**Hand-over after the visit to the marine station**

The customer surveys reefs and fish farms. Propellers scare the fish and foul in the nets, and a tether snags. They want a free-swimming robot shaped like a manta ray, which flaps its fins to swim and glides on still fins to save its battery. They and two sister stations will take five a year.

What they need:

- Fits a 2.0 m wide net gate, and is at most 1.2 m from nose to tail. Two people carry it, so 35 kg at most.
- Works at 20 m depth, in fresh water and in the sea, sealed to IP68.
- Beats its fins at 0.3 Hz through at least 35° up and 35° down, continuously. The fins must also be able to send a wave aft, and turn the robot.
- Glides down and up with its nose tilted at least 20°.
- Runs 3 hours at a mean 90 W from a 24 V class battery, charged without opening the robot.
- Carries 2 kg of the customer's instruments, which they ballast to weigh nothing in water.
- An echo sounder looks ahead. At the surface the robot must get a satellite fix and a radio link.
- Lifted from its back by davit. Any two lifting points must carry it.
- On the quay, the electronics come out without disturbing the fins.
- A leak must be noticed and bring it up.

We build small-series machines. We have mills, lathes, routers, a laser with a press brake, welding, vacuum forming and printers for several plastics. Foundries, moulders, grinders, platers, sewing shops and board assemblers are within reach.

**Design reasoning**

**What the water asks**

Twenty metres of water is 0.196 MPa. A full fin stroke at about 0.33 Hz asks roughly 6 N m rms and 8.5 N m peak of a front crank, an estimate still to be tested. Lifted out, the ray still holds an estimated 36 kg of water. With 35 kg of robot and 2 kg of instruments that is 73 kg, taken as 800 N. Hung from any two points, on slings at most 60° from upright, neither sling pulls harder than that.

**Four choices that shape the ray**

| Question | Chosen | Alternative, and why it loses |
|---|---|---|
| Keeping dry | Flooded shell, round dry cabins | One dry hull: its flat back, 0.43 × 0.7 m, would carry 59 kN |
| Moving a fin | Two cranks, one behind the other | One crank can't set the root's twist. A third adds 0.57 kg of motor per fin and another shaft seal |
| Sinking and rising | 90 mm piston, 72 mm stroke | A 60 mm bore needs only 0.55 kN but 162 mm of stroke. With a screw as long again, that overruns the 245 mm in the head |
| Tilting for a glide | Sliding, rolling battery | A tail flap alone does nothing while the robot hangs still between glides |

The largest cabin is 120 mm outside with a 3 mm wall. As a long tube it buckles at 2E/(1−ν²)·(3/117)³ = 2.6 MPa, thirteen times the pressure.

Two bulkheads, 275 mm apart, carry the cabins, fin drives and lifting eyes. Plastic formers and stringers carry the head and tail.

The four eyes are part of the bulkheads and stand up through slots in the back, so no sling loads the plastic. Each takes an 8 mm shackle. An M6 eye bolt, pulled sideways 15 mm above the bulkhead, would have to bear 800 × 15/10.7 = 1,120 MPa, and soft A4 steel yields at 210. The 12 mm plate, 25 mm wide at the eye's neck, bends to 800 × 24/600 = 32 MPa, less than a seventh of its yield. Away from the cabins a sling pulls with half the weight at most, which bends the 26 mm of bulkhead beside a cabin's slot to 400 × 58/624 = 37 MPa. Toward the cabins, their caps back the plate.

Four posts on the bulkheads carry two instrument rails above the back. The rails are PP, so they weigh almost nothing in water.

**Two cranks that don't share an axis**

From the crank's middle to the cap's end, a motor unit is 243 mm long. Two in line need 486 mm, but the cranks stand 292 mm apart. So the tubes lie side by side, 50 mm apart, one facing forward and one aft.

The front arm is therefore 100 mm and the rear one 150 mm, and the fin root must slide as they swing. It has 49 mm of travel on a hollow 16 mm pin. To leave the root untwisted, the rear crank swings 28° when the front one swings 40°. A phase lag between them twists the root and sends the wave aft, and unequal strokes turn the robot.

The rear linkage pushes 185 mm behind the pin. With bushes spanning 160 mm, the slide would lock at a friction of 160/(2 × 185) = 0.43, so the bushes are PTFE-filled.

An estimated 16 N m fore and aft bends the 16/11 mm pin to 16,000/312 = 51 MPa. The two shaft bearings, 24 mm apart and rated 2.45 kN, bear 59 N m.

**Stiff root, soft tail**

The fin plate is 3 mm laminate, with a 2 mm doubler bonded on each face of its spar. Behind the spar it splits into tapering branches that bend separately. Nylon supports and pads hold the cloth to shape. Foam on the spar lifts the fin's own linkage, so the trim hardly changes through a stroke.

**Gliding on 229 grams**

The piston shifts 6,362 mm² × 36 mm = 229 mL either way. The centre of buoyancy lies 6.7 mm above the centre of mass, so righting is 30 × 6.7 = 201 kg mm. The battery and its brass end plates, about 2.2 kg, slide 35 mm either way: 77 kg mm, or 21° of tilt. The piston's 229 g of water, some 0.3 m ahead of the centre of mass, adds about 69 kg mm.

**Each axis, need against supply**

| Axis | Needs | Has |
|---|---|---|
| Fin crank, four | 6 N m rms, 8.5 peak (estimate) | 0.064 × 280 × 60% = 10.8 N m; held to the gearhead's 8, with 12 peak |
| Piston | 1.25 kN of water, about 0.3 kN of seal friction | 0.6 N m × 4.56 × 95%, through a 2 mm lead at 25%: 2.0 kN |
| Battery roll | under 0.6 N m (2.2 kg, less than 25 mm off axis) | 1 N m × 44/16 × 95% = 2.6 N m |
| Battery slide | 13 N at the full 36° of tilt, plus friction | 120 N |
| Tail flap | to be tested | 1.2 N m, 3.2 peak |

The worm and both lead screws hold themselves. Current holds the fins and the flap.

**Making five a year**

Apart from one forming tool for the shells and pads for shaping the cloth, no piece needs a mould.

| Pieces | Material | Process, and what it asks |
|---|---|---|
| Back and belly shells | ASA | Vacuum-formed; the belly mirrors the back, so one tool makes both |
| Nose cap, mast, flap, fairings, fin supports | PA12 | Sintered; curved shells with bosses in one piece |
| Mast dome | Resin | Printed |
| Skins, hems | Stretch cloth | Shaped, trimmed, sewn |
| Fin plates, doublers | Phenolic laminate | Routed flat, rounded inner corners |
| Formers, stringers, instrument rails | PP, 10 mm | Routed; halving slots with cutter reliefs |
| Root formers | ABS, 25 mm | Routed; cloth is glued on, and PP glues badly |
| Floats | PVC foam | Routed slices |
| Bulkheads, root plates, cages, cranks, root bars | Aluminium 6061-T6 | Milled, anodised |
| Motor tubes, heads, caps, buoyancy cylinder | Aluminium 6061-T6 | Turned, anodised |
| Cabin tubes | Aluminium 6061-T6 | Drawn tube, bored only at the seals |
| Output shafts | Stainless 316 | Turned, ground, hard-chromed under the seal |
| Crank pins, rods, trim weights | Stainless 316 | Ground tube, turned or sawn bar |
| Battery end plates, large gears | Brass C360 | Milled or hobbed; the plates add moving mass |
| Pinions, shaft jaws | Steel C45 | Hobbed; sawn and drilled |
| Piston, slider blocks | Acetal | Turned; milled |
| Trays | Aluminium 5052-H32 | Laser-cut, one bend |
| Plate brackets, flap strip | Aluminium 6063-T6 | Sawn from stock and drilled |

Bought in: motors, drivers, servo, 22.2 V 14 Ah pack, bearings, seals, underwater connectors, sounder and aerials.

**Cables that have to move**

Cables of 6 mm run through the flooded frame to dry-mate plugs. Inside the mass cabin, wire loops roll between a gear guard and the tube as the battery turns. Leads from the rear caps of the side cabins have service loops, so a cap can be drawn back before it is unplugged.

**Building and opening it**

1. Build and leak-test the four motor units, then clamp them in their cages.
2. Build the buoyancy unit on its cap and the mass shifter on its rear cap, then slide the tubes over them.
3. Join cabins, bulkheads, head, fin drives and tail. Add root linkages, fin plates and skins.
4. Close the belly and back, fit the instrument rails and the mast, and trim the robot in water.

For service the belly comes off, the plugs are pulled, the cabin's screws are undone, and each electronics cabin drops out between the bulkheads.

**Check against the brief**

| Target | Verdict |
|---|---|
| 2.0 m wide, 1.2 m long | Met: 1,754 and 1,006 mm |
| 35 kg | About 30 kg so far; to be added up again with the drop weight and its foam |
| 20 m, IP68 | Piston and tubes hold by calculation; every housing to be pressure-tested |
| ±35° at 0.3 Hz, wave, turning | ±40° at 0.33 Hz by calculation; load to be tested |
| Glide, 20° tilt | By calculation, before the drop weight is added: battery and piston together give (77 + 69)/201, or 36°; the battery alone gives 21° in fresh water, and less with the sea's ballast; to be worked out again with the weight, and the glide to be tested |
| 3 h at 90 W, 24 V class | Met with a new pack: 311 Wh / 90 W = 3.5 h; it must be replaced once it gives under 270 Wh before the low-battery cut-off; mean draw to be tested |
| Charging unopened | Met: socket in the mast |
| 2 kg of instruments | Met: neutral in water, on two rails above the back with ten M4 threads |
| Sounder, fix and radio | Sounder in the nose, aerials in the mast; the piston lifts only 229 mL clear of the water, instruments included, so how high the aerials stand is to be worked out; reception to be tested |
| Lifting | By calculation: any two eyes carry the robot full of water, at 32 MPa in an eye's neck and 37 MPa in the bulkhead; slanting slings to be tested |
| Electronics out, fins untouched | Met: with the belly off, each 100 mm cabin drops past the fin drive's screw heads with 1 mm to spare |
| Leak brings it up | Missed for a larger leak, or without power: probes or a barometer in every cabin, motor unit and the buoyancy unit; the piston's 229 g can lift only an early leak, and the ascent is to be tested |
| Fresh water and sea | Level in fresh water; the sea needs 0.75 kg more ballast, which has no place in the model yet |

Trade-offs, and what they leave open:

- Holding the fins still in a glide draws current; how much of the saving it eats is to be measured.
- A fore-and-aft knock above 59 N m / 0.612 m = 96 N at a fin tip overloads the shaft bearings. I don't accept this yet: the customer must say what knocks nets and reefs give, and larger bearings and a stronger crank pin, which now yields at 64 N m, or a joint that gives way first must be sized for them.
- Faster beats need smaller strokes to stay within the torque limit.
- Instruments ride on the back, so none looks straight down, and tall ones need long slings. Whether any must look down is still to be asked of the customer; if so, the belly needs a mount.

**A ray that a flooded cabin still holds down**

This change isn't yet in the model that follows, and it holds up the release:

- There is no drop weight, so the emergency ascent needs power, and a full piston stroke takes nearly three minutes. One must be added that lets go at a leak or when power fails, can be pinned for carrying, and outweighs the water in the largest flooded cabin with the piston drawn in; its size and the foam that carries it have to be worked out against the room in the hull, the 35 kg and the glide's tilt.

design.py (build123d, millimetres) builds the pieces and their assembly, and ends with product, the parts list, where each made piece names the folder of its shop programs. Its other words: bodies: what moves as one, the first standing still; joins: how the copies of a body hold; joints: a tree, each at 0 in the pose drawn; stops: copies that meet at the end of a range; loops: pins that close a linkage; couples: gears, screws, belts and cables; cables: drawn only; order: each copy with the way it comes from, and how far; show: about six seconds of the product at work; slings: cloth or cord fast to two bodies; yearly: how many are made in a year; spec: the ratings, loads, sizes and flows of such a product; drives: what moves each axis; tools: tool points with their payload; balances: it walks, flies, swims or balances. Part 1 of 5:

FILE: design.py
"""Manta-ray robot that flaps and glides. Sizes run x aft from the nose, y to starboard and z up from the mid plane; WORLD stands the robot on the floor."""

import math
from collections import defaultdict, namedtuple
from functools import cache

from build123d import *


# ---------------------------------------------------------------- outer form
WALL = 3  # shells and nose cap
CLOTH = 1
SEAM = 0.3  # gap round each shell
ROOT_Y = 215  # the shells end here and the fins begin
BAND = 25  # thickness of the root former, on which the skin's hem lies
ROOT_LE, ROOT_TE = 220, 916  # where the shells' inside meets the root
NOSE_X, CAP_X = 6, 78  # tip and rear edge of the nose cap
NOTCH_X, NOTCH_Y = 802, 140  # the tail flap's notch in the shells
# inside of the shells, an ellipse at each station: x, half width, half height; the belly mirrors the back
HULL = ((CAP_X, 106, 54), (150, 142, 66), (ROOT_LE, ROOT_Y, 72), (300, 278, 75), (400, 304, 76), (600, 300, 71), (800, 260, 43), (ROOT_TE, ROOT_Y, 20), (950, 182, 14), (975, 128, 9))
# the fin inside its skin: y, leading edge, trailing edge, half thickness
FIN = ((ROOT_Y + BAND, ROOT_LE, ROOT_TE, 54), (300, 262, 846, 43), (370, 298, 787, 33), (450, 330, 738, 24), (580, 391, 681, 14),
       (700, 466, 655, 8), (790, 546, 651, 4), (850, 618, 660, 2), (876, 657, 668, 1))
LIFT = max(row[2] for row in HULL) + WALL  # the mid plane above the floor


@cache
def bending(rows):
    """Curvature at each row of the fair curves through them, as a batten takes it."""
    out = [[0.0] * len(rows[0]) for _ in rows]
    for _ in range(40):
        for k in range(1, len(rows) - 1):
            a, b = rows[k][0] - rows[k - 1][0], rows[k + 1][0] - rows[k][0]
            out[k] = [(6 * ((r - q) / b - (q - p) / a) - a * m - b * n) / (2 * (a + b)) for p, q, r, m, n in zip(*rows[k - 1:k + 2], out[k - 1], out[k + 1])]
        out[0], out[-1] = out[1], out[-2]
    return out


def between(rows, s):
    """The row at station s, on fair curves through the rows."""
    k = max([0] + [i for i in range(len(rows) - 1) if rows[i][0] <= s])
    h = rows[k + 1][0] - rows[k][0]
    t = (s - rows[k][0]) / h
    return [(1 - t) * p + t * q - h * h * t * (1 - t) * ((2 - t) * m + (1 + t) * n) / 6 for p, q, m, n in zip(*rows[k:k + 2], *bending(rows)[k:k + 2])][1:]


def hull_z(x, y):
    """Height of the shell's inside."""
    w, h = between(HULL, x)
    return h * math.sqrt(max(1 - (y / w) ** 2, 0))


def deck(x, y):
    """The plane that touches the shell's outside above x, y."""
    normal = Vector(hull_z(x - 1, y) - hull_z(x + 1, y), hull_z(x, y - 1) - hull_z(x, y + 1), 2).normalized()
    return Plane(Vector(x, y, hull_z(x, y)) + normal * WALL, x_dir=Vector(normal.Z, 0, -normal.X), z_dir=normal)


def foil(u):
    """The root's section as a share of its thickness, u from leading to trailing edge; the whole fin has this section."""
    return hull_z(ROOT_LE + u * (ROOT_TE - ROOT_LE), ROOT_Y) / FIN[0][3]


def fin_z(x, y):
    """Height of the skin's inside."""
    le, te, h = between(FIN, y)
    return h * foil((x - le) / (te - le)) + WALL - CLOTH


def hull_point(x, turn):
    w, h = between(HULL, x)
    return Vector(x, -w * math.cos(turn), h * math.sin(turn))


def fin_point(y, turn):
    le, te, h = between(FIN, y)
    u = (1 - math.cos(turn)) / 2
    return Vector(le + u * (te - le), y, h * foil(u))


def band_point(y, turn):
    return fin_point(FIN[0][0], turn) + Vector(0, y - FIN[0][0], 0)


def arch(point, station, grow, count=24):
    """Points of a surface's upper half in the plane of one station, grown outward by a wall; they crowd toward both rims."""
    out, (axis, hand) = [], (Vector(1, 0, 0), 1) if point is hull_point else (Vector(0, 1, 0), -1)
    for k in range(count + 1):
        turn, s = math.pi * k / count - 0.35 * math.sin(2 * math.pi * k / count), station
        for _ in range(3):
            tangent = point(s, turn + 0.002) - point(s, turn - 0.002) if 0 < k < count else Vector(0, 0, 1 if k == 0 else -1)
            normal = (point(s + 0.5, turn) - point(s - 0.5, turn)).cross(tangent).normalized() * hand
            s = station - grow * normal.dot(axis)
        out.append(point(s, turn) + normal * grow)
    return out


def arch_edge(points):
    rise = [Vector(0, 0, (points[1] - points[0]).length), Vector(0, 0, -(points[-1] - points[-2]).length)]
    return Edge.make_spline(points, rise, parameters=list(range(len(points))), scale=False)


def arch_wire(points, skirt=0):
    """An arch closed along the mid plane, or by a skirt below it."""
    down = Vector(0, 0, -skirt)
    corners = [points[-1], points[-1] + down, points[0] + down, points[0]] if skirt else [points[-1], points[0]]
    return Wire([arch_edge(points), *(Edge.make_line(a, b) for a, b in zip(corners, corners[1:]))])


def stations(first, last, count):
    return [first + (last - first) * k / count for k in range(count + 1)]


@cache
def hull_body(grow, skirt=0):
    """The upper half of the hull, grown from the shells' inside."""
    return Solid.make_loft([arch_wire(arch(hull_point, x, grow), skirt) for x in stations(CAP_X - 2, ROOT_TE - 20, 40) + stations(ROOT_TE - 10, HULL[-1][0], 12)])


@cache
def fin_body(grow, skirt=0, tip=0):
    """The upper half of the starboard fin with its hem, grown from the fin's rows."""
    hem = arch(band_point, FIN[0][0], grow)
    sections = [hem] + [arch(fin_point, y, grow) for y in stations(FIN[0][0], FIN[-1][0] + tip, 26)[1:]]
    inboard = Solid.extrude(Face(arch_wire(hem, skirt)), Vector(0, -BAND - 2, 0))
    return inboard.fuse(Solid.make_loft([arch_wire(points, skirt) for points in sections]))


def span(x=(-100, 1200), y=(-1000, 1000), z=(-300, 300)):
    """A box between limits."""
    return Solid.make_box(x[1] - x[0], y[1] - y[0], z[1] - z[0], Plane((x[0], y[0], z[0])))


# ---------------------------------------------------------------- sizes
# outside
NOSE = (88, 111, 58)  # half axes of the nose cap
MAST_X, MAST_R, MAST_TAIL, MAST_TOP = 753, 24, 60, 163
DOME_R = 22
FOOT_X, FOOT_Y, FOOT_SCREW_Y = 645, 42, 32  # the mast's foot runs from here to the notch
EYE_Y, DECK_SCREW_Y = 140, 92
EYE_W, EYE_Z, EYE_D = 28, 84, 10  # the lifting eyes stand up from the bulkheads through the back: their width, and the height and size of the shackle's hole
MOUNT_Y, MOUNT_W, MOUNT_Z = 45, 20, 82  # the bulkheads' posts under the instrument rails: place, width and top
VENTS = ((158, 0, 20, 8), (214, 66, 24, 9), (214, -66, 24, 9))  # x, y, length, width; the magnet key is held to the first
HEAD_SCREW_X = 195
DRAINS = [(x, y) for x in (140, 344, 520) for y in (-30, 30)]
AIR_HOLES, AIR_D = [(x, 0) for x in (270, 306, 420, 612)], 4  # they let the air out from under the back
AIR_WAY = (12, 5)  # width and depth of the notches by which air passes the frame on its way to a hole
FLAP_X, FLAP_Y = 843, NOTCH_Y - 2  # hinge line and half width
FLAP = ((0, 36, 1012), (70, 35, 1002), (FLAP_Y, 30, 972))  # y, nose radius, trailing edge
STRIP, STRIP_Z, STRIP_PITCH = (15, 110, 2), FLAP[0][1] + 0.2, 90  # the bright strip over the hinge line, its seat and its screws
HEM_W, ZIP_W = 23, 4
ZIP_Y = ROOT_Y + HEM_W
HEM_TAPE, HEM_TAPE_X = (5, 16, 0.6), 258  # the pale tape that is sewn across each upper hem, beside the zip

# frame
BULK_X, BULK_T = (325, 600), 12  # the lifting eyes are part of the bulkheads
BAY = (BULK_X[0] + BULK_T / 2, BULK_X[1] - BULK_T / 2)  # the room between them
PORT_D, PORT_PCD, PILOT = 70, 84, 8  # the mass cabin's window in the front bulkhead, its screws, its pilot
CABIN_SLOT, CABIN_SCREWS = 60, ((-36, -22), (36, -22))  # a side cabin drops out through slots toward the belly
KEEL_Y = (75, 165)  # the belly's screws in the bulkheads
PLATE_Y, PLATE_T, PLATE_H, PLATE_SCREW_Z = 178, 6, 62, 26  # root plates; their screws go in past the bearing heads
WINDOW_X, WINDOW_Z, HORN_Z = (305, 640), 36, 43  # the drive's opening in the root former, and the screws beside it
FORMER_T = 10
NOSE_FORMER, HEAD_FORMER, SHOULDER_FORMER, AFT_FORMER, TAIL_FORMER = 100, 175, 282, 700, NOTCH_X - FORMER_T  # front faces
STRINGER_Y, TAIL_STRINGER_Y, TAIL_END = 66, NOTCH_Y + FORMER_T / 2, 950
END_SCREW_Z = {SHOULDER_FORMER: 25, AFT_FORMER: 25, TAIL_FORMER: 14}  # root former to cross former
NOSE_SCREWS = [(y, z) for y in (-88, 88) for z in (-13, 13)]
NOSE_END_Z, BULK_END_Z, AFT_END_Z, BULK_SUNK = 28, 50, 36, 3  # screws into the stringers' ends
BELLY_SCREWS = [(x, s * y) for x, y in ((NOSE_FORMER + 4, 45), (HEAD_FORMER + 4, 110), (AFT_FORMER + 6, 110), (TAIL_FORMER + 6, 110)) for s in (-1, 1)]  # their slanting holes are centred at half depth
FOOT_SCREWS = [(x + 6, s * FOOT_SCREW_Y) for x in (AFT_FORMER, TAIL_FORMER) for s in (-1, 1)]
WEIGHT, WEIGHT_Y, WEIGHT_Z, WEIGHT_PITCH = (50, 20, 20), 105, -38, 30
# With foam of 80 kg/m3 the robot floats level in fresh water at mid stroke of the piston: it displaces 30.6 litres, and its centre of buoyancy lies 6.7 above its centre of mass.
# Each fin carries the foam that lifts its own linkage, so those 200 kg mm of righting stay the same over the whole stroke.
# The trim is set by the weights' thickness, and allows 0.25 kg for wiring; the sea asks for 0.75 kg more.
FOAM_T, FOAM_THIN, FOAM_RING, FOAM_STERN, FOAM_BAY, FOAM_SHOULDER, FOAM_FIN = 50, 45, 48, 30, 52.5, 25, 38
BAY_FLOATS = [sum(BAY) / 2 + (k - 2.5) * FOAM_BAY for k in range(5)]  # front faces; the five slices fill the bay, so that the bulkheads hold them
BELLY_FLOAT_X, BELLY_FLOAT_Y = 455, 154  # front face, and half width
FIN_FLOAT_X, FIN_FLOAT_Y, FIN_FLOAT_ENDS = 420, 404, (570, 620)  # the floats on the fin's spar: their front face, inboard end and outboard ends
CHEEK_X, HIP_X, STERN_X = SHOULDER_FORMER - FOAM_T - FOAM_THIN, AFT_FORMER - FOAM_THIN, TAIL_FORMER - FOAM_T - FOAM_STERN
HIP_BOLTS = ((74, 41), (172, 35))
FLOAT_BOLTS = {SHOULDER_FORMER: ((95, 40), (145, 40)), AFT_FORMER: (*HIP_BOLTS, *((y, -z) for y, z in HIP_BOLTS)), TAIL_FORMER: ((45, 0), (110, 0))}
INSERT_D, INSERT_L, INSERT_SUNK = 5, 8, 1.5  # M4 inserts take every screw that is undone to open the robot, save those in the tapped bulkheads
REED_Z, REED_PITCH = 56, 32  # the main switch on the head former

# fin drive
FRONT_Y, REAR_Y = 265, 215  # motor axes
FRONT_X, REAR_X, PIVOT_X = 318, 610, 405  # crank hubs, and the front crank's pin
LINE_Y = 365  # the root line, through pivot and knuckle
STROKE_ANGLE, STOP_ANGLE, BEAT = 40, 43, 0.33  # the beat in Hz
TUBE_D, TUBE_BORE, TUBE_L = 40, 34, 146
FLANGE_D, FLANGE_PCD, SPIGOT_D, SPIGOT_L = 55, 48, 38, 8
COLLAR_T, COLLAR_PLAY, CLOCK_D, CLOCK_R = 4, 0.1, 4, 24  # two collars on each tube flank a saddle, and their notches sit on a dowel in it: its size, and its place from the axis
WET_PROBE, WET_PROBE_R = (5, 8), 14.2  # the leak probe behind the shaft seal, in the tube's front wall
MOTOR_Z, MOTOR_PCD, MOTOR_L, MOTOR_BOSS = -2, 26, 132, 19  # the gearhead's face, from the tube's front flange
DRIVE_D, DRIVE_FLAT, DRIVE_Z = 8, 7, (9, 27)  # the gearhead's shaft, and how far its flat runs
PILOT_PLAY = 0.03  # of the gearhead in the tube, and of the tube in the bearing head
# Swimming asks 16 N m of fore-and-aft moment: 40 MPa in the crank's seat, 70 in its root radius, and 51 in the crank pin.
# Two 6804 bearings of 2.45 kN, 24 apart, bear 59 N m, or 96 N at the fin's tip; the pin yields at 64 N m and the seat at 82.
BEARING, SEAT_Z, SEAL, SEAL_Z = (20, 32, 7), (31, 55), (20, 35, 7), 65
HEAD_L, HEAD_D, CHAMBER_D, LUG_H = SEAL_Z + SEAL[2], 42, 36, 5
SHAFT_D, ROOT_R, HUB_W, HUB_T, HUB_R, PINCH_R, SLIT = 16, 1, 18, 24, 19, 13, 1.5  # the crank's seat, its root radius and the hub; the pinch screw from the axis
HUB_Z = HEAD_L + 1 + HUB_W / 2
CAP_PORT, TEST_PORT = 5, -9  # the cable and the test screw in a motor cap, inboard of its middle
SADDLE_X, SADDLE_T, CAGE_Y, CAGE_Z, CAGE_SCREW_Z, TRUSS_T = (430, 498), 12, (PLATE_Y + PLATE_T, 296), 28, 20, 4
FAIRING_X, FAIRING_Y, FAIRING_Z, FAIRING_R = (424, 576), 312, (49, 36), 28  # its ends, its crown, its half height at root and crown, its corners
PIN_D, PIN_BORE, ARM_R, PIN_R = 16, 11, (29, 46), 255  # the front crank's hollow pin; its boss and its circlip, from the motor axis
BAR_X, BAR_Y, BAR_T, BAR_H = (345, 548), LINE_Y + 8, 6, 42
# The knuckle pushes the root along the crank pin from 185 aft of it. The guide is 160 long and would lock at a friction of 0.43; its bushes have 0.15 at most, wet or dry.
SLEEVE_Y, SLEEVE_D, SLEEVE_FLANGE, SLEEVE_PCD = (LINE_Y - 17, LINE_Y + 141), 22, 36, 29
BLOCK_X, BLOCK_L, BLOCK_SCREWS = 520, 40, [(x, z) for x in (-13, 13) for z in (-8.5, 8.5)]
SLIDER_X, KNUCKLE_X, KNUCKLE_W = (468, 548), 590, 17.8
FIN_T, DOUBLER_T, FIN_ROOT = 3, 2, BAR_Y + BAR_T + 1
BRACKET_L, BRACKET_PITCH, BRACKET_HOLE = 34, 20, 13
BRACKETS = ((PIVOT_X - 33, FIN_T / 2), (PIVOT_X + 33, FIN_T / 2 + DOUBLER_T), (PIVOT_X + 69, FIN_T / 2 + DOUBLER_T))  # x of each pair, and half of what lies between them
SPAR = ((432, 505), (535, 504), (645, 522), (750, 562), (835, 622))  # y and rear edge of the fin plate's leading spar
DOUBLER_TIP = (506, 690)
BRANCHES = ((432, 22), (535, 15), (645, 11), (750, 8))  # y and half width of the fin plate's branches
SUPPORTS = ((470, 50, 40), (598, 46, 36), (722, 40, 36))  # leading-edge supports: y, width, depth
PADS = ((540, 432, 56), (522, 535, 48), (545, 645, 40))  # x, y, size
PAD_PITCH, PAD_FLOOR = 14, 4.5

# electronics cabins
SIDE_Y, SIDE_D, SIDE_BORE, SIDE_SEAT = 122, 100, 94, 95
CAP_FLANGE, CAP_FLOOR, GLAND_PITCH = 5, 12, 34
SOCKET_M = 14  # the stem of a bulkhead socket, M14 x 1.5
TRAY_L, TRAY_W, TRAY_T, TRAY_SCREWS = 202, 84, 2, (-14, -26)
TRAY_RING, RING_SCREWS = (SIDE_BORE - 0.6, 85, 6), ((-5, -38), (-5, 38))  # the ring on the tray's far end: outside, inside, width; its screws, from that end
BOARD_L, BOARD_W, BOARD_T, BOARD_X, BOARD_LIFT = 150, 72, 1.6, 118, 8
BOARD_HOLES = [(x, y) for x in (-70, 0, 70) for y in (-31, 31)]
PLUG_LOWER, PLUG_UPPER, PLUG_OUTER = 20, 1, -19  # the plugs at each end of a board, inboard of its middle
DRIVER, DRIVER_X, DRIVER_PITCH = (56, 40, 16), (80, 156), 64

# mass shifter
MASS_D, MASS_BORE, MASS_SEAT, MASS_END, DEEP_FLOOR, DEEP_SPIGOT = 120, 114, 115, 650, 14, 16
PLAY, CRADLE_PLAY = 0.2, 0.5  # end play of the lead screw, and at each end of the cradle
CRADLE_T, CRADLE_X = 6, (BAY[0] + DEEP_FLOOR + 1 + CRADLE_PLAY, 585 - CRADLE_PLAY)
RODS, SCREW_Z, STEPPER_PITCH = ((-33, 14), (33, 14)), 27, 31
PACK_L, PACK_SCREWS, CARRIAGE_T = 144, ((-28, -14), (28, -14), (0, -40)), 8
PACK_X = (CRADLE_X[0] + CRADLE_T + CRADLE_X[1]) / 2
PITCH_TRAVEL = (CRADLE_X[1] - CRADLE_X[0] - CRADLE_T - PACK_L) / 2 - CARRIAGE_T - 1
MODULE, PINION_Z, WHEEL_Z, GEAR_W, BACKLASH = 1, 16, 44, 8, 0.1  # backlash in modules
GEAR_GAP = MODULE * (PINION_Z + WHEEL_Z) / 2
PINION_BORE = (6.04, 5.54)  # for a gear motor's shaft, and across its flat
ROLL_RANGE, ROLL_STOP, STOP_R, STOP_AT, STOP_D = 60, 65, 16, 125, 5  # a pin in the roll wheel runs in a slot of the roll plate: its radius, angle and size
GUARD_R, SHROUD_R, GUARD_H, GUARD_SCREWS = (24.2, 26.2), (9.8, 11.3), 7.5, ((-20, -21.5), (20, -21.5))  # the closed wall round the roll wheel and its pinion
INLINE, INLINE_NOSE, INLINE_Y = (11, 7, 10), (9, 5, 5), 30  # each half of a plug of the cradle's wires, the nose of its free half, and its place
GRIP_D, GRIP_R, GRIP_AT, GRIP_SLOT, EAR_R = 9, 48.5, 20, 4, 55  # the grommets that hold those wires in the cradle's ears: size, radius, angle above the level, way in
ROLL_PLATE_T, ROLL_POSTS = 6, [(s * y, z) for s in (-1, 1) for y, z in ((22, -40), (28, 30))]
ROLL_PLATE_X = MASS_END - DEEP_FLOOR - 30 - ROLL_PLATE_T
INLINE_X = ROLL_PLATE_X + ROLL_PLATE_T + 1
WORM_SCREWS = [(y, z - GEAR_GAP) for y in (-9, 9) for z in (-8, 25)]
MASS_GLANDS = [(s * INLINE_Y, z) for s in (1, -1) for z in (0, -24)]  # drives, relief valve, battery, charging
FUSE_AT, ELBOW_Z = (-43.5, 0), 12
DOWEL_SEAT, CRADLE_PIN_L, CRADLE_CONE = 7.97, 20, (1.5, 6)  # the cradle's front pin, and the tip and length of its cone
HALL_D, HALL_L = 5, 5

# buoyancy unit
CYL_D, CYL_BORE, CYL_X, CYL_LIP = 96, 90, (74, SHOULDER_FORMER + FORMER_T), 4
PISTON_STROKE, CROWN, PISTON_L, LEAD = 72, 20, 92, 2
PISTON_X = CYL_X[0] + CYL_LIP + PISTON_STROKE / 2
PUMP_PLATE_X, PUMP_PLATE_T, PUMP_POSTS = 260, 6, [(y, z) for y in (-25, 25) for z in (-20, 20)]
CYL_FLANGE_D, CYL_FLANGE_T, CYL_PCD, NUT_PCD, PUMP_PCD = 120, 4, 111, 21, 22
THRUST_SEAT = 1.2  # the thrust bearing's recess in the pump plate
PUMP_MODULE, PUMP_PINION_Z, PUMP_WHEEL_Z = 0.6, 18, 82  # on the same centres as the roll gears
WHEEL_X, CYL_FLOOR_X = PUMP_PLATE_X + PUMP_PLATE_T + 1 + PLAY, CYL_X[1] + CYL_FLANGE_T - DEEP_FLOOR
PINION_BEARING, PINION_SHOULDER = (8, 12, 3.5), 9  # the pump pinion's two MR128 bearings, and its shoulders against their inner rings
PINION_JOURNAL, PINION_SEAT = PINION_BEARING[0] - 0.01, PINION_BEARING[1] - 0.01  # 8 g6 and 12 M6
SCREW_END = (6, 5.5)  # the lead screw's thread for its nut, and its length
# The guide pin takes the screw's 3.2 N m as 100 N: 75 MPa at its foot, and 1 kN on its M5 screw.
GUIDE_Z, GUIDE_D, GUIDE_FOOT, GUIDE_SPIGOT = 32, 10, (18, 8), (8, 2.5)
RAIL_Y, YOKE_T, NUT_T, ELBOW_AT, CYL_VENT_AT = 34, 3, 6, (0, 26), (0, -15)
PROBE = (9, 4, 2.5)  # a leak probe lies at the bottom of each housing that has no board
MOTOR_PROBE_R, MASS_PROBE_R, CYL_PROBE_R = (d / 2 - 2.8 for d in (TUBE_BORE, MASS_SEAT, CYL_BORE))

# ---------------------------------------------------------------- features that many pieces share
UP, DOWN, AFT, FORE, STARBOARD, PORTSIDE = (0, 0, 1), (0, 0, -1), (1, 0, 0), (-1, 0, 0), (0, 1, 0), (0, -1, 0)
PITCH = {3: 0.5, 4: 0.7, 5: 0.8, 6: 1, 10: 1.5, SOCKET_M: 1.5}
CLEAR = {3: 3.4, 4: 4.5, 5: 5.5, 6: 6.6}
TAPPING_PILOT, TAPPING_CLEAR = 2.7, 4
CIRCLIPS = {8: (7.6, 0.8), 16: (15.2, 1), 20: (19, 1.2)}  # groove and thickness
POINT = math.tan(math.radians(31))  # a drill's point, per mm of radius
Bore = namedtuple("Bore", "at way d depth kind through sink counter")


def place(origin=(0, 0, 0), z=UP, x=None):
    return Plane(origin, x_dir=x, z_dir=z).location


def cross(x, y=0, z=0, facing=1):
    """Where a crosswise plate or a round piece stands: its z along the robot, its y up."""
    return place((x, y, z), (facing, 0, 0), (0, facing, 0))


def along(y):
    """Where a lengthwise plate stands: its x along the robot, its y up, its z to port."""
    return place((0, y, 0), PORTSIDE, AFT)


def circle_of(pcd, count=4, start=45, centre=(0, 0)):
    return [(centre[0] + pcd / 2 * math.cos(a), centre[1] + pcd / 2 * math.sin(a)) for a in (math.radians(start + 360 * k / count) for k in range(count))]


def both_sides(points):
    return [(side * y, z) for side in (-1, 1) for y, z in points]


def level(points, z):
    return [(x, y, z) for x, y in points]


def section(*corners):
    """Half the section of a round piece, from (diameter, z) corners."""
    return Plane.XZ * Face(Wire.make_polygon([(d / 2, z) for d, z in corners]))


def groove(d, root, z, width=2.8):
    """The corners of a groove in a diameter d, from z on."""
    return (d, z), (root, z), (root, z + width), (d, z + width)


def rounded(corners, radius):
    face = Face(Wire.make_polygon(corners))
    face = face if face.normal_at().Z > 0 else -face
    return face.fillet_2d(radius, face.vertices())


def drill(part, points, way, d, depth, kind="plain", through=True, sink=0, counter=None):
    """Cuts holes and keeps their list with the piece. kind: plain, tap or ream; sink: a countersink's diameter; counter: a counterbore's diameter and depth."""
    mouth = [(sink + 2, -1), (d, (sink - d) / 2)] if sink else [(counter[0], -1), counter, (d, counter[1])] if counter else [(d, -1)]
    core, below = {"tap": (d - PITCH.get(d, 0), 2 * PITCH.get(d, 0)), "ream": (d - 0.2, 1)}.get(kind, (d, 0))
    floor = [(d, depth), (0, depth)] if through else [(d, depth), *([(core, depth), (core, depth + below)] if below else []), (0, depth + below + core / 2 * POINT)]
    tool = Solid.revolve(section((0, -1), *mouth, *floor), 360, Axis.Z)
    add([tool.moved(place(at, way)) for at in points], mode=Mode.SUBTRACT)
    part.bores = getattr(part, "bores", []) + [Bore(tuple(at), tuple(way), d, depth, kind, through, sink, counter) for at in points]


def drill_round(part, diameter, z, d, depth, **how):
    """Four radial holes."""
    for x, y in circle_of(2):
        drill(part, [(x * diameter / 2, y * diameter / 2, z)], (-x, -y, 0), d, depth, **how)


def finished(part):
    piece = part.part
    piece.bores = getattr(part, "bores", [])
    return piece


def teeth(count, module=MODULE):
    """The outline of an involute spur gear, 20 degrees, with a tooth on +x."""
    pitch = module * count / 2
    base, tip, root = pitch * math.cos(math.radians(20)), pitch + module, pitch - 1.25 * module
    involute = lambda r: math.tan(math.acos(min(base / r, 1))) - math.acos(min(base / r, 1))
    half = lambda r: (math.pi * module / 2 - BACKLASH * module) / (2 * pitch) + involute(pitch) - involute(r)
    polar = lambda r, a: Vector(r * math.cos(a), r * math.sin(a))
    edges = []
    for k in range(count):
        a, step = 2 * math.pi * k / count, 2 * math.pi / count
        rise, fall = ([polar(r, a + side * half(r)) for r in stations(root, tip, 5)] for side in (-1, 1))
        edges += [Edge.make_spline(rise), Edge.make_three_point_arc(rise[-1], polar(tip, a), fall[-1]), Edge.make_spline(fall[::-1]),
                  Edge.make_three_point_arc(fall[0], polar(root, a + step / 2), polar(root, a + step - half(root)))]
    return Face(Wire(edges))


def d_shape(d, flat):
    """A shaft's section with its flat toward +x."""
    x, r = flat - d / 2, d / 2
    y = math.sqrt(r * r - x * x)
    return Face(Wire([Edge.make_three_point_arc((x, y), (-r, 0), (x, -y)), Edge.make_line((x, -y), (x, y))]))


# ---------------------------------------------------------------- shells, nose, mast and tail
def shell_holes(part, points, d):
    for x, y in points:
        top = deck(x, y)
        drill(part, [top.origin], -top.z_dir, d, WALL + 1)


def deck_points(y):
    return [(x, side * y) for x in BULK_X for side in (-1, 1)]


HEAD_SCREWS = [(HEAD_SCREW_X, side * STRINGER_Y) for side in (-1, 1)]
KEEL_SCREWS = [p for y in KEEL_Y for p in deck_points(y)]


@cache
def shell_blank():
    """A shell as it comes off the forming tool."""
    with BuildPart() as shell:
        add(hull_body(WALL) & span((CAP_X + SEAM, 1100), (SEAM - ROOT_Y, ROOT_Y - SEAM), (SEAM / 2, 300)))
        add(hull_body(0, 2), mode=Mode.SUBTRACT)
    return shell.part


MAST_SLOT = 16


def tail_notch():
    return rounded([(NOTCH_X, -NOTCH_Y), (1100, -NOTCH_Y), (1100, NOTCH_Y), (NOTCH_X, NOTCH_Y)], 5)


@cache
def make_back_shell():
    with BuildPart() as shell:
        add(shell_blank())
        with BuildSketch(Plane.XY.offset(-1)):
            add(tail_notch())
            SlotCenterPoint((NOTCH_X, 0), (MAST_X, 0), MAST_SLOT)  # the shell comes off past the mast's cables
            for y, width in ((EYE_Y, EYE_W), (MOUNT_Y, MOUNT_W)):  # ways for the bulkheads' eyes and posts
                with Locations(*deck_points(y)):
                    RectangleRounded(BULK_T + 2, width + 2, 2)
            for x, y, length, width in VENTS:
                with Locations((x, y)):
                    SlotOverall(length, width)
        extrude(amount=100, mode=Mode.SUBTRACT)
        shell_holes(shell, deck_points(DECK_SCREW_Y) + HEAD_SCREWS + FOOT_SCREWS, CLEAR[4])
        shell_holes(shell, AIR_HOLES, AIR_D)
    return finished(shell)


@cache
def make_belly_shell():
    with BuildPart() as shell:
        add(shell_blank())
        with BuildSketch(Plane.XY.offset(-1)):
            add(tail_notch())
        extrude(amount=100, mode=Mode.SUBTRACT)
        shell_holes(shell, KEEL_SCREWS + BELLY_SCREWS, CLEAR[4])
        shell_holes(shell, DRAINS, 12)
    return finished(shell)


def nose_egg(inset):
    egg = Solid.make_sphere(1).rotate(Axis.Y, 90).transform_geometry(Matrix([[NOSE[0] - inset, 0, 0, 0], [0, NOSE[1] - inset, 0, 0], [0, 0, NOSE[2] - inset, 0]]))
    return egg.translate((NOSE_X + NOSE[0], 0, 0))


SOUNDER_X, SOUNDER_D, SOUNDER_L = 22, 36, 26
WINDOW_T, SOUNDER_SCREWS = 1.2, ((0, -22), (0, 22))  # the sounder looks through water and a wall of a tenth of its wavelength


@cache
def make_nose_cap():
    width, height = HULL[0][1:]
    with BuildPart() as cap:
        add(nose_egg(0) & span((0, CAP_X)))
        add(nose_egg(WALL) & span((0, CAP_X - 3)), mode=Mode.SUBTRACT)
        with BuildSketch(Plane.YZ.offset(CAP_X - 3)):  # spigot under the shells
            Ellipse(width - 0.3, height - 0.3)
        extrude(amount=13)
        with BuildSketch(Plane.YZ.offset(CAP_X - 4)):
            Ellipse(width - 2.8, height - 2.8)
        extrude(amount=15, mode=Mode.SUBTRACT)
        with BuildPart(mode=Mode.PRIVATE) as inner:
            with BuildSketch(Plane.YZ):  # posts to the nose former
                with Locations(*NOSE_SCREWS):
                    Circle(5.5)
            extrude(amount=NOSE_FORMER)
            with BuildSketch(Plane.YZ):  # socket of the echo sounder
                Circle(SOUNDER_D / 2 + 2.5)
                with Locations(*SOUNDER_SCREWS):
                    Circle(4)
            extrude(amount=SOUNDER_X + SOUNDER_L)
        add(inner.part & nose_egg(WALL / 2))
        with BuildSketch(Plane.YZ.offset(SOUNDER_X)):
            Circle(SOUNDER_D / 2 + 0.15)
        extrude(amount=SOUNDER_L, mode=Mode.SUBTRACT)
        with BuildPart(mode=Mode.PRIVATE) as window:
            with BuildSketch(Plane.YZ):
                Circle(SOUNDER_D / 2 - 1.5)
            extrude(amount=SOUNDER_X)
        add(window.part & nose_egg(WINDOW_T), mode=Mode.SUBTRACT)
        for y, z in circle_of(2):  # the room behind the window floods
            drill(cap, [(SOUNDER_X - 3, 14 * y, 14 * z)], (0, y, z), AIR_D, 7.5)
        add(span((CAP_X + 1, CAP_X + 11), (-AIR_WAY[0] / 2, AIR_WAY[0] / 2), (height - 4, height + 1)), mode=Mode.SUBTRACT)
        drill(cap, [(CAP_X - 6, 0, NOSE[2])], DOWN, AIR_D, 7)  # air hole
        drill(cap, [(SOUNDER_X + SOUNDER_L, y, z) for y, z in SOUNDER_SCREWS], FORE, TAPPING_PILOT, 10, through=False)
        drill(cap, [(NOSE_FORMER, y, z) for y, z in NOSE_SCREWS], FORE, TAPPING_PILOT, 14, through=False)
        drill(cap, [(60, y, -60) for y in (-24, 0, 24)], UP, 8, 18)  # flood holes
    return finished(cap)


def teardrop(radius, tail, z):
    """The mast's section: a round front, straight flanks and a small round tail."""
    tip = radius / 6
    lean = math.asin((radius - tip) / tail)
    s, c = math.sin(lean), math.cos(lean)
    a, b = (radius * s, radius * c), (tail + tip * s, tip * c)
    flip = lambda p: (p[0], -p[1])
    outline = Wire([Edge.make_three_point_arc(a, (-radius, 0), flip(a)), Edge.make_line(flip(a), flip(b)),
                    Edge.make_three_point_arc(flip(b), (tail + tip, 0), b), Edge.make_line(b, a)])
    return Face(outline).translate((MAST_X, 0, z))


CHARGE_Z, CHARGE_D, CHARGE_PITCH, CHARGE_WALL = 120, 17, 28, 8  # the charging socket in the mast's starboard flank
MAST_LEAN = math.degrees(math.asin(5 / 6 * MAST_R / MAST_TAIL))
CHARGE_SEAT = Plane(Location((MAST_X, 0, CHARGE_Z), -MAST_LEAN) * place((11, MAST_R, 0), STARBOARD, UP))
CHARGE_SCREWS = [CHARGE_SEAT.from_local_coords((s * CHARGE_PITCH / 2, 0, 0)) for s in (-1, 1)]


@cache
def make_mast():
    foot_z = round(hull_z(MAST_X, 0)) + 2 * WALL
    with BuildPart() as mast:
        with BuildSketch():
            with Locations(((FOOT_X + NOTCH_X + 6) / 2, 0)):
                RectangleRounded(NOTCH_X + 6 - FOOT_X, 2 * FOOT_Y, 5)
        extrude(amount=100)
        add(hull_body(2 * WALL, 2), mode=Mode.INTERSECT)
        loft([teardrop(MAST_R + flare, MAST_TAIL - 3 * flare, foot_z + z) for flare, z in ((9, -14), (6, 0), (2.5, 7), (0.6, 15), (0, 24))])
        extrude(teardrop(MAST_R, MAST_TAIL, foot_z + 24), MAST_TOP - foot_z - 24, UP)
        add(hull_body(WALL + 0.05, 4), mode=Mode.SUBTRACT)
        extrude(teardrop(MAST_R - 3, MAST_TAIL - 20, 30), MAST_TOP - 34, UP, mode=Mode.SUBTRACT)
        with BuildSketch(CHARGE_SEAT.offset(-1)):
            SlotCenterToCenter(CHARGE_PITCH, 9)
        extrude(amount=1 - CHARGE_WALL)
        drill(mast, [CHARGE_SEAT.origin], -CHARGE_SEAT.z_dir, CHARGE_D, CHARGE_WALL + 1)
        drill(mast, CHARGE_SCREWS, -CHARGE_SEAT.z_dir, TAPPING_PILOT, CHARGE_WALL + 1)
        drill(mast, [(MAST_X, 0, MAST_TOP)], DOWN, 2 * DOME_R - 5.7, 6)
        drill(mast, [(MAST_X + 30, -MAST_R, MAST_TOP - 7)], STARBOARD, AIR_D, 2 * MAST_R)  # air hole
        for x, y in FOOT_SCREWS:
            top = deck(x, y).offset(WALL)
            drill(mast, [top.origin], -top.z_dir, CLEAR[4], WALL + 1)
    return finished(mast)


@cache
def make_mast_dome():
    with BuildPart() as dome:
        Sphere(DOME_R, arc_size1=0, align=None)
        Cylinder(DOME_R - 3, 8, align=(Align.CENTER, Align.CENTER, Align.MAX))
        Sphere(DOME_R - 4.9, arc_size1=0, align=None, mode=Mode.SUBTRACT)
        Cylinder(DOME_R - 4.9, 8, align=(Align.CENTER, Align.CENTER, Align.MAX), mode=Mode.SUBTRACT)
    return finished(dome)


def flap_section(y, radius, end, edge):
    """A round nose about the hinge line, and faces that run to a round trailing edge."""
    tail = end - FLAP_X - edge
    lean = math.asin((radius - edge) / tail)
    s, c = math.sin(lean), math.cos(lean)
    at = lambda x, z: (x, y, z)
    return Face(Wire([Edge.make_three_point_arc(at(radius * s, radius * c), at(-radius, 0), at(radius * s, -radius * c)),
                      Edge.make_line(at(radius * s, -radius * c), at(tail + edge * s, -edge * c)),
                      Edge.make_three_point_arc(at(tail + edge * s, -edge * c), at(tail + edge, 0), at(tail + edge * s, edge * c)),
                      Edge.make_line(at(tail + edge * s, edge * c), at(radius * s, radius * c))]))


HORN_PITCH, HORN_DEEP = 15, 6
STRIP_SCREWS = [(0, side * STRIP_PITCH / 2) for side in (-1, 1)]


@cache
def make_tail_flap():
    rows = sorted({(side * y, radius, end) for y, radius, end in FLAP for side in (-1, 1)})
    with BuildPart() as flap:
        loft([flap_section(*row, 4) for row in rows])
        room = Solid.make_loft([flap_section(y, radius - 2.2, end - 2.2, 1.8).outer_wire() for y, radius, end in rows])
        add(room & span((-50, 200), (3 - FLAP_Y, FLAP_Y - 3)), mode=Mode.SUBTRACT)
        for side in (-1, 1):  # hubs for the servo's horn and the hinge pin
            with BuildSketch(Plane((0, side * FLAP_Y, 0), z_dir=(0, -side, 0))):
                Circle(14)
            extrude(amount=22)
            drill(flap, [(x, side * FLAP_Y, 0) for x in (45, 90)], (0, -side, 0), 8, 5)  # flood holes
        with BuildSketch(Plane.XY.offset(STRIP_Z)):  # seat of the strip
            Rectangle(*STRIP[:2])
        extrude(amount=-3.5)
        with BuildSketch(Plane.XY.offset(STRIP_Z)):  # bosses for its screws
            with Locations(*STRIP_SCREWS):
                Circle(3.5)
        extrude(amount=-9)
        drill(flap, level(STRIP_SCREWS, STRIP_Z), DOWN, 2.3, 9)
        drill(flap, [(0, 0, 40)], DOWN, AIR_D, 80)  # air hole and drain
        with BuildSketch(Plane((0, -FLAP_Y, 0), z_dir=STARBOARD)):
            Circle(11.2)
        extrude(amount=HORN_DEEP, mode=Mode.SUBTRACT)
        drill(flap, [(side * HORN_PITCH / 2, HORN_DEEP - FLAP_Y, 0) for side in (-1, 1)], STARBOARD, 2.3, 11, through=False)
        drill(flap, [(0, FLAP_Y, 0)], PORTSIDE, 6.05, 17, "ream", through=False)
    return finished(flap)


@cache
def make_flap_strip():
    with BuildPart() as strip:
        Box(*STRIP, align=(Align.CENTER, Align.CENTER, Align.MIN))
        drill(strip, level(STRIP_SCREWS, STRIP[2]), DOWN, CLEAR[3], STRIP[2])
        drill(strip, [(0, 0, STRIP[2])], DOWN, AIR_D, STRIP[2])  # over the flap's air hole
    return finished(strip)


# ---------------------------------------------------------------- fins
@cache
def make_skin_panel():
    """The upper panel of the starboard fin, which is the lower one of the port fin as well."""
    with BuildPart() as skin:
        add(fin_body(WALL, 0, CLOTH) & span(y=(ZIP_Y, 1000)))
        add(fin_body(WALL - CLOTH, 2), mode=Mode.SUBTRACT)
    return finished(skin)


@cache
def make_skin_panel_mirrored():
    with BuildPart() as skin:
        add(mirror(make_skin_panel(), Plane.XZ, mode=Mode.PRIVATE))
    return finished(skin)


def root_outline(grow):
    """The whole section of the fin's hem, in a lengthwise plate's coordinates."""
    upper = arch_edge(arch(band_point, FIN[0][0], grow)).translate((0, -FIN[0][0], 0)).rotate(Axis.X, -90)
    return Face(Wire([upper, upper.mirror(Plane.XZ)]))


def hem_section(grow, skirt=0):
    return Face(arch_wire(arch(band_point, FIN[0][0], grow), skirt)).translate((0, -FIN[0][0], 0))


@cache
def make_hem():
    """The strip of cloth that is glued on the root former and carries the zip; the same above and below."""
    with BuildPart() as hem:
        extrude(hem_section(WALL), HEM_W / 2, STARBOARD, both=True)
        extrude(hem_section(WALL - CLOTH, 2), HEM_W, STARBOARD, both=True, mode=Mode.SUBTRACT)
    return finished(hem)


@cache
def make_root_zip():
    with BuildPart() as zipper:
        with BuildSketch():
            add(root_outline(WALL + 0.9))
            add(root_outline(WALL - 0.1), mode=Mode.SUBTRACT)
            with Locations((ROOT_TE + WALL + 3, 0)):
                Rectangle(6, 6)  # slider
            with Locations(Location((ROOT_TE + WALL + 5, 1), 25)):
                Rectangle(55, 1.2, align=(Align.MIN, Align.CENTER))  # pull
        extrude(amount=ZIP_W)
    return finished(zipper)


@cache
def make_hem_tape():
    with BuildPart() as tape:
        Box(*HEM_TAPE, align=(Align.CENTER, Align.CENTER, Align.MIN))
    return tape.part


def hem_seat(x, y):
    """Where a flat piece lies on the upper hem."""
    edge = arch_edge(arch(band_point, FIN[0][0], WALL))
    u = min(stations(0, 1, 1000), key=lambda u: abs((edge @ u).X - x))
    at, way = edge @ u, edge % u
    return place((at.X, y, at.Z), (-way.Z, 0, way.X), tuple(way))


def leading(y):
    return between(FIN, y)[0]


def trailing(y):
    return between(FIN, y)[1]


def spar(y):
    """The rear edge of the fin plate's leading spar."""
    return between(SPAR, y)[0]


def support_screws(y, width, depth):
    return [(leading(y + s) + depth / 2 + 2, y + s) for s in (-width / 5, width / 5)]


def pad_screws(x, y, size):
    return [(x + s * PAD_PITCH / 2, y) for s in (-1, 1)]


ROOT_TRAVEL = [FRONT_Y + ARM_R[1] - SLEEVE_Y[0] + 1, FRONT_Y + PIN_R - SLEEVE_Y[1] - 1]
NOTCH, NOTCH_END = SLEEVE_D / 2 + 2, FRONT_Y + PIN_R + 8 - ROOT_TRAVEL[0]  # room for the sleeve, and for the crank pin as the root slides inboard
ROOT_END = BRACKETS[-1][0] + BRACKET_L / 2 + 4


def bracket_screws(*brackets):
    return [(x + s * BRACKET_PITCH / 2, BAR_Y + BAR_T + BRACKET_HOLE) for x, _ in brackets for s in (-1, 1)]


@cache
def make_fin_plate():
    strip, heel, tip = 11, 305, FIN[-1][0] - 2
    first, half = BRANCHES[0]
    inboard = [(trailing(heel), heel), (trailing(heel) - 16, heel - 3), (690, first - 12), (ROOT_END + 20, first - half), (ROOT_END, FIN_ROOT), (PIVOT_X + NOTCH, FIN_ROOT),
               (PIVOT_X + NOTCH, NOTCH_END), (PIVOT_X - NOTCH, NOTCH_END), (PIVOT_X - NOTCH, FIN_ROOT), (leading(FIN_ROOT), FIN_ROOT)]
    with BuildPart() as plate:
        with BuildSketch() as outline:
            with BuildLine():
                Spline([(leading(y), y) for y in stations(FIN_ROOT, tip, 16)])
                Line((leading(tip), tip), (trailing(tip), tip))
                Spline([(trailing(y), y) for y in stations(tip, heel, 16)])
                FilletPolyline(inboard, radius=6)
            make_face()
            for (a, a_half), (b, b_half) in zip(BRANCHES, (*BRANCHES[1:], (835, 0))):  # windows between branches that taper aft
                front, rear = stations(a + a_half, b - b_half, 2), stations(a + a_half / 2, b - b_half / 2, 2)
                front, rear = [(spar(y), y) for y in front], [(trailing(y) - strip, y) for y in rear]
                window = Face(Wire([Edge.make_three_point_arc(*front[::-1]), Edge.make_line(front[0], rear[0]), Edge.make_three_point_arc(*rear), Edge.make_line(rear[-1], front[-1])]))
                add(window.fillet_2d(4 if a == BRANCHES[-1][0] else 12, window.vertices()), mode=Mode.SUBTRACT)
                with Locations(rear[1]):  # the trailing edge is split, so that each branch bends by itself
                    Rectangle(40, 8, align=(Align.CENTER, Align.CENTER), mode=Mode.SUBTRACT)
            add(rounded([(726, first - 18), (trailing(365) - 22, 365), (trailing(first - 18) - 16, first - 18)], 3), mode=Mode.SUBTRACT)
        extrude(amount=FIN_T)
        drill(plate, level(bracket_screws(*BRACKETS), FIN_T), DOWN, CLEAR[4], FIN_T)
        screws = [p for row in SUPPORTS for p in support_screws(*row)] + [p for row in PADS for p in pad_screws(*row)]
        drill(plate, level(screws, FIN_T), DOWN, CLEAR[3], FIN_T)
    return finished(plate)


@cache
def make_fin_doubler():
    """One is bonded on each face of the spar, so that the fin is stiffest at its root."""
    (x, y), front = DOUBLER_TIP, PIVOT_X + NOTCH + 1
    with BuildPart() as doubler:
        with BuildSketch():
            add(rounded([(front, FIN_ROOT), (ROOT_END - 1, FIN_ROOT), *((spar(v) - 2, v) for v in (450, 510, 580)), (x + 22, y), (x, y), (front + 28, 600), (front, NOTCH_END - 12)], 6))
        extrude(amount=DOUBLER_T)
        drill(doubler, level(bracket_screws(*BRACKETS[1:]), DOUBLER_T), DOWN, CLEAR[4], DOUBLER_T)
    return finished(doubler)


def fin_float(x, end):
    """A wedge of foam from x aft, glued on the doubler, 1 under the skin; the same above and below. It is drawn across the robot"""
    seat = FIN_T / 2 + DOUBLER_T
    top = [(y, min(fin_z(x, y), fin_z(x + FOAM_FIN, y)) - 1) for y in stations(FIN_FLOAT_Y, end, 2)]
    with BuildPart() as foam:
        with BuildSketch():
            with BuildLine():
                ThreePointArc(top)
                Polyline(top[-1], (end, seat), (FIN_FLOAT_Y, seat), top[0])
            make_face()
        extrude(amount=FOAM_FIN, dir=UP)
    return finished(foam)


@cache
def make_fin_float_front():
    return fin_float(FIN_FLOAT_X, FIN_FLOAT_ENDS[0])


@cache
def make_fin_float_rear():
    return fin_float(FIN_FLOAT_X + FOAM_FIN, FIN_FLOAT_ENDS[1])


def nut_pockets(points, z):
    """Hexagon pockets from z upward, which take a screw's head or hold its nut."""
    return [Face(Wire.make_polygon(circle_of(6.8, 6, 30, p))).translate((0, 0, z)) for p in points]


@cache
def edge_support(y, width, depth):
    """A shell that keeps the skin's leading edge round; it slides onto the spar from the front."""
    a, b, screws = y - width / 2, y + width / 2, support_screws(y, width, depth)
    with BuildPart() as support:
        with BuildSketch():
            add(rounded([(leading(a) - 12, a), (leading(a) + depth, a), (leading(b) + depth, b), (leading(b) - 12, b)], 6))
        extrude(amount=40)
        add(fin_body(WALL - CLOTH - 0.05, 2), mode=Mode.INTERSECT)
        with BuildPart(mode=Mode.PRIVATE) as room:
            add(fin_body(0, 4) & span((200, 800), (a - 5, b + 5)))
            with BuildSketch(Plane.XY.offset(FIN_T / 2)):
                SlotCenterPoint([sum(v) / 2 for v in zip(*screws)], screws[1], 12)
            extrude(amount=40, mode=Mode.SUBTRACT)
        add(room.part, mode=Mode.SUBTRACT)
        with BuildSketch(Plane.XY.offset(-1)):
            with BuildLine():
                front = [(leading(v) - 0.3, v) for v in stations(a - 2, b + 2, 2)]
                ThreePointArc(front)
                Polyline(front[-1], (800, b + 2), (800, a - 2), front[0])
            make_face()
        extrude(amount=FIN_T / 2 + 1, mode=Mode.SUBTRACT)
        extrude(nut_pockets(screws, FIN_T / 2 + PAD_FLOOR - 2), 40, UP, mode=Mode.SUBTRACT)
        drill(support, level(screws, PAD_FLOOR), DOWN, CLEAR[3], PAD_FLOOR)
        mirror(about=Plane.XY)
    return finished(support)


def make_edge_support_inner():
    return edge_support(*SUPPORTS[0])


def make_edge_support_middle():
    return edge_support(*SUPPORTS[1])


def make_edge_support_outer():
    return edge_support(*SUPPORTS[2])


@cache
def skin_pad(x, y, size):
    """A pad on a post that holds the skin off a branch; the same above and below."""
    slope = (fin_z(x, y + size / 2) - fin_z(x, y - size / 2)) / size
    height = min(fin_z(x + u, y + v) - slope * v for u in (-size / 2, size / 2) for v in (-size / 2, 0, size / 2)) - FIN_T / 2 - 0.05
    top = Plane((0, 0, height), x_dir=AFT, z_dir=(0, -slope, 1))
    with BuildPart() as pad:
        with BuildSketch():
            SlotCenterToCenter(PAD_PITCH, 12)
        extrude(amount=height - 1.2)
        with BuildSketch(top):
            RectangleRounded(size, size, 9)
        extrude(amount=-2.5)
        extrude(nut_pockets(pad_screws(0, 0, size), PAD_FLOOR), 40, UP, mode=Mode.SUBTRACT)
        drill(pad, level(pad_screws(0, 0, size), PAD_FLOOR), DOWN, CLEAR[3], PAD_FLOOR)
    return finished(pad)


def make_skin_pad_inner():
    return skin_pad(*PADS[0])


def make_skin_pad_middle():
    return skin_pad(*PADS[1])


def make_skin_pad_outer():
    return skin_pad(*PADS[2])


# ---------------------------------------------------------------- frame, all of it
def hull_outline(x, thickness, inset=0.05):
    """The largest crosswise plate that fits in the shells from x to x + thickness."""
    width, height = map(min, zip(between(HULL, x), between(HULL, x + thickness)))
    ellipse = Face(Wire(Edge.make_ellipse(width - inset, height - inset)))
    return (ellipse & span((-ROOT_Y, ROOT_Y))).faces()[0]


def shell_seats(part, where, points, side, d, depth, kind="plain"):
    """Holes in a plate's edge for the screws of the back (side 1) or the belly (side -1); where: the plate's place."""
    for x, y in points:
        top = where.inverse() * Rot(0 if side > 0 else 180, 0, 0) * deck(x, side * y).offset(-WALL).location
        drill(part, [top.position], -Plane(top).z_dir, d, depth, kind, through=False)


def air_way(x, top, width=AIR_WAY[0]):
    """A notch in a plate's upper edge."""
    return rounded([(x - width / 2, top - AIR_WAY[1]), (x + width / 2, top - AIR_WAY[1]), (x + width / 2, top + 20), (x - width / 2, top + 20)], 3.5)


def lap(x, side, width=FORMER_T + 0.2):
    """A halving slot from the mid plane to one edge, with reliefs for the cutter in its corners."""
    slot = Face.make_rect(width, 200).translate((x, side * 100, 0))
    return slot.fuse(*(Face(Wire.make_circle(3.5)).translate((x + s * (width / 2 - 2.2), side * 2.2, 0)) for s in (-1, 1))).clean()


SIDE_SCREWS = both_sides([(SIDE_Y + y, z) for y, z in CABIN_SCREWS])


def bulkhead(x):
    front, middle = x == BULK_X[0], BULK_T / 2
    with BuildPart() as plate:
        with BuildSketch():
            add(hull_outline(x - middle, BULK_T))
            with Locations(*both_sides([(EYE_Y, EYE_Z - 15)])):  # lifting eyes
                SlotCenterToCenter(30, EYE_W, rotation=90)
            with Locations(*both_sides([(MOUNT_Y, MOUNT_Z)])):  # posts of the instrument rails
                Rectangle(MOUNT_W, 30, align=(Align.CENTER, Align.MAX))
            with Locations(*both_sides([(y + s * (width / 2 + 2), hull_z(x, y + s * width / 2)) for y, width in ((EYE_Y, EYE_W), (MOUNT_Y, MOUNT_W)) for s in (-1, 1)])):
                Circle(3.5, mode=Mode.SUBTRACT)  # reliefs for the cutter
            with Locations((-SIDE_Y, CABIN_SLOT / 2), (SIDE_Y, CABIN_SLOT / 2)):
                RectangleRounded(CABIN_SLOT, 150, 10, align=(Align.CENTER, Align.MAX), mode=Mode.SUBTRACT)
            Circle(PORT_D / 2 if front else MASS_D / 2 + 0.2, mode=Mode.SUBTRACT)
            with Locations((-PLATE_Y - 40, 0), (PLATE_Y + 40, 0)):
                RectangleRounded(80, 2 * WINDOW_Z, 5.5, mode=Mode.SUBTRACT)
        extrude(amount=BULK_T)
        drill(plate, level(SIDE_SCREWS + circle_of(PORT_PCD) * front, BULK_T), DOWN, CLEAR[4], BULK_T)
        if front:  # the heads lie below the face that the bay's floats bear on
            drill(plate, level(stringer_ends(STRINGER_Y, BULK_END_Z), BULK_T), DOWN, TAPPING_CLEAR, BULK_T, counter=(8, BULK_SUNK))
        for side in (-1, 1):
            drill(plate, [(side * PLATE_Y, z, middle) for z in (-PLATE_SCREW_Z, PLATE_SCREW_Z)], (-side, 0, 0), 5, 12, "tap", through=False)
            drill(plate, [(side * ROOT_Y, z, middle) for z in (-HORN_Z, HORN_Z)], (-side, 0, 0), 4, 12, "tap", through=False)
        here = lambda y: [(x, -y), (x, y)]
        drill(plate, level(both_sides([(EYE_Y, EYE_Z)]), BULK_T), DOWN, EYE_D, BULK_T)
        drill(plate, [(side * MOUNT_Y, MOUNT_Z, middle) for side in (-1, 1)], (0, -1, 0), 4, 12, "tap", through=False)
        shell_seats(plate, cross(x - middle), here(DECK_SCREW_Y), 1, 4, 11, "tap")
        shell_seats(plate, cross(x - middle), here(KEEL_Y[0]) + here(KEEL_Y[1]), -1, 4, 11, "tap")
    return finished(plate)


@cache
def make_front_bulkhead():
    return bulkhead(BULK_X[0])


@cache
def make_rear_bulkhead():
    return bulkhead(BULK_X[1])


WEIGHT_SCREWS = both_sides([(WEIGHT_Y + s * WEIGHT_PITCH / 2, WEIGHT_Z) for s in (-1, 1)])

def former(x, bore=0, windows=(), slots=(), holes=(), pilots=(), weights=False):
    """A crosswise plate at x. windows: y, width and height of the openings on each side."""
    here = lambda points: [p for p in points if x < p[0] < x + FORMER_T]
    with BuildPart() as plate:
        with BuildSketch():
            add(hull_outline(x, FORMER_T))
            if bore:
                Circle(bore / 2 + 0.2, mode=Mode.SUBTRACT)
            for y, width, height in windows:
                with Locations(*{(-y, 0), (y, 0)}):
                    RectangleRounded(width, height, 6, mode=Mode.SUBTRACT)
            for y in slots:
                add([lap(-y, 1), lap(y, 1)], mode=Mode.SUBTRACT)
            if x == NOSE_FORMER:
                add(air_way(0, hull_z(x, 0) + 1), mode=Mode.SUBTRACT)
        extrude(amount=FORMER_T)
        for points, d in ((holes, TAPPING_CLEAR), (pilots, TAPPING_PILOT), (WEIGHT_SCREWS * weights, CLEAR[4])):
            if points:
                drill(plate, level(points, FORMER_T), DOWN, d, FORMER_T)
        if x in FLOAT_BOLTS:
            drill(plate, level(both_sides(FLOAT_BOLTS[x]), FORMER_T), DOWN, 4, FORMER_T, "tap")
        if x in END_SCREW_Z:
            for side in (-1, 1):
                drill(plate, [(side * ROOT_Y, s * END_SCREW_Z[x], FORMER_T / 2) for s in (-1, 1)], (-side, 0, 0), INSERT_D, INSERT_L + 3, through=False)
        shell_seats(plate, cross(x), here(BELLY_SCREWS), -1, INSERT_D, INSERT_L + 3)
        shell_seats(plate, cross(x), here(FOOT_SCREWS), 1, INSERT_D, INSERT_L + 4)
    return finished(plate)


REED_SCREWS = both_sides([(REED_PITCH / 2, REED_Z)])


def stringer_ends(y, z):
    return [(a * y, b * z) for a in (-1, 1) for b in (-1, 1)]


@cache
def make_nose_former():
    return former(NOSE_FORMER, CYL_D, [(88, 18, 17)], holes=NOSE_SCREWS + stringer_ends(STRINGER_Y, NOSE_END_Z))


@cache
def make_head_former():
    return former(HEAD_FORMER, CYL_D, [(108, 56, 48)], [STRINGER_Y], pilots=REED_SCREWS)


@cache
def make_shoulder_former():
    return former(SHOULDER_FORMER, CYL_D, [(132, 104, 54)], [STRINGER_Y], pilots=circle_of(CYL_PCD), weights=True)


@cache
def make_aft_former():
    return former(AFT_FORMER, 0, [(0, 90, 64), (94, 70, 50), (176, 32, 32)], holes=stringer_ends(TAIL_STRINGER_Y, AFT_END_Z), weights=True)


@cache
def make_tail_former():
    return former(TAIL_FORMER, 0, [(176, 32, 26)], [TAIL_STRINGER_Y])


def stringer_outline(first, last, y):
    top = [(x, hull_z(x, y + FORMER_T / 2) - 0.05) for x in stations(first, last, 14)]
    bottom = [(x, -z) for x, z in top]
    return Face(Wire([Edge.make_spline(bottom), Edge.make_line(bottom[-1], top[-1]), Edge.make_spline(top[::-1]), Edge.make_line(top[0], bottom[0])]))


def head_stringer(side):
    first, last = NOSE_FORMER + FORMER_T, BULK_X[0] - BULK_T / 2
    with BuildPart() as plate:
        with BuildSketch():
            add(stringer_outline(first, last, STRINGER_Y))
            add([lap(x + FORMER_T / 2, -1) for x in (HEAD_FORMER, SHOULDER_FORMER)], mode=Mode.SUBTRACT)
            for x, width in ((HEAD_FORMER - 12, AIR_WAY[0]), (VENTS[1][0], VENTS[1][2]), (SHOULDER_FORMER - 12, AIR_WAY[0]), (AIR_HOLES[1][0], AIR_WAY[0])):
                add(air_way(x, hull_z(x, STRINGER_Y + FORMER_T / 2), width), mode=Mode.SUBTRACT)
            with Locations((148, 0), (234, 0)):
                RectangleRounded(36, 56, 8, mode=Mode.SUBTRACT)
            with Locations((last, 22)):  # way for the buoyancy unit's cable
                RectangleRounded(40, 28, 6, mode=Mode.SUBTRACT)
        extrude(amount=FORMER_T)
        drill(plate, [(first, z, FORMER_T / 2) for z in (-NOSE_END_Z, NOSE_END_Z)], AFT, TAPPING_PILOT, 16, through=False)
        drill(plate, [(last, z, FORMER_T / 2) for z in (-BULK_END_Z, BULK_END_Z)], FORE, TAPPING_PILOT, 14, through=False)
        shell_seats(plate, along(side * STRINGER_Y + FORMER_T / 2), [(HEAD_SCREW_X, side * STRINGER_Y)], 1, INSERT_D, INSERT_L + 3)
    return finished(plate)


@cache
def make_head_stringer_starboard():
    return head_stringer(1)


@cache
def make_head_stringer_port():
    return head_stringer(-1)


SERVO, SERVO_OFFSET, SERVO_HOLES = (40.4, 20), -10.1, [(x, z) for x in (-24.75, 24.75) for z in (-5, 5)]  # standard servo: case, its middle from the shaft, its ears' holes
KEEPER_X = FLAP_X + 7.5  # a washer here keeps the hinge pin in


def tail_stringer(servo):
    first = AFT_FORMER + FORMER_T
    with BuildPart() as plate:
        with BuildSketch():
            add(stringer_outline(first, TAIL_END, TAIL_STRINGER_Y))
            add(lap(TAIL_FORMER + FORMER_T / 2, -1), mode=Mode.SUBTRACT)
            add([air_way(x, hull_z(x, NOTCH_Y + FORMER_T)) for x in (first + 26, NOTCH_X + 12)], mode=Mode.SUBTRACT)
            with Locations((756, 0)):
                RectangleRounded(46, 44, 8, mode=Mode.SUBTRACT)
            if servo:
                with Locations((FLAP_X + SERVO_OFFSET, 0)):
                    RectangleRounded(SERVO[0] + 1, SERVO[1] + 5, 3.5, mode=Mode.SUBTRACT)
        extrude(amount=FORMER_T)
        if servo:
            drill(plate, [(FLAP_X + SERVO_OFFSET + x, z, FORMER_T) for x, z in SERVO_HOLES], DOWN, TAPPING_PILOT, FORMER_T)
        else:
            drill(plate, [(FLAP_X, 0, FORMER_T)], DOWN, 8, FORMER_T, "ream")
            drill(plate, [(KEEPER_X, 0, FORMER_T)], DOWN, TAPPING_PILOT, FORMER_T)
        drill(plate, [(first, z, FORMER_T / 2) for z in (-AFT_END_Z, AFT_END_Z)], AFT, TAPPING_PILOT, 16, through=False)
    return finished(plate)


@cache
def make_servo_stringer():
    return tail_stringer(True)


@cache
def make_pin_stringer():
    return tail_stringer(False)


HORN_SCREWS = [(x, z) for x in BULK_X for z in (-HORN_Z, HORN_Z)]
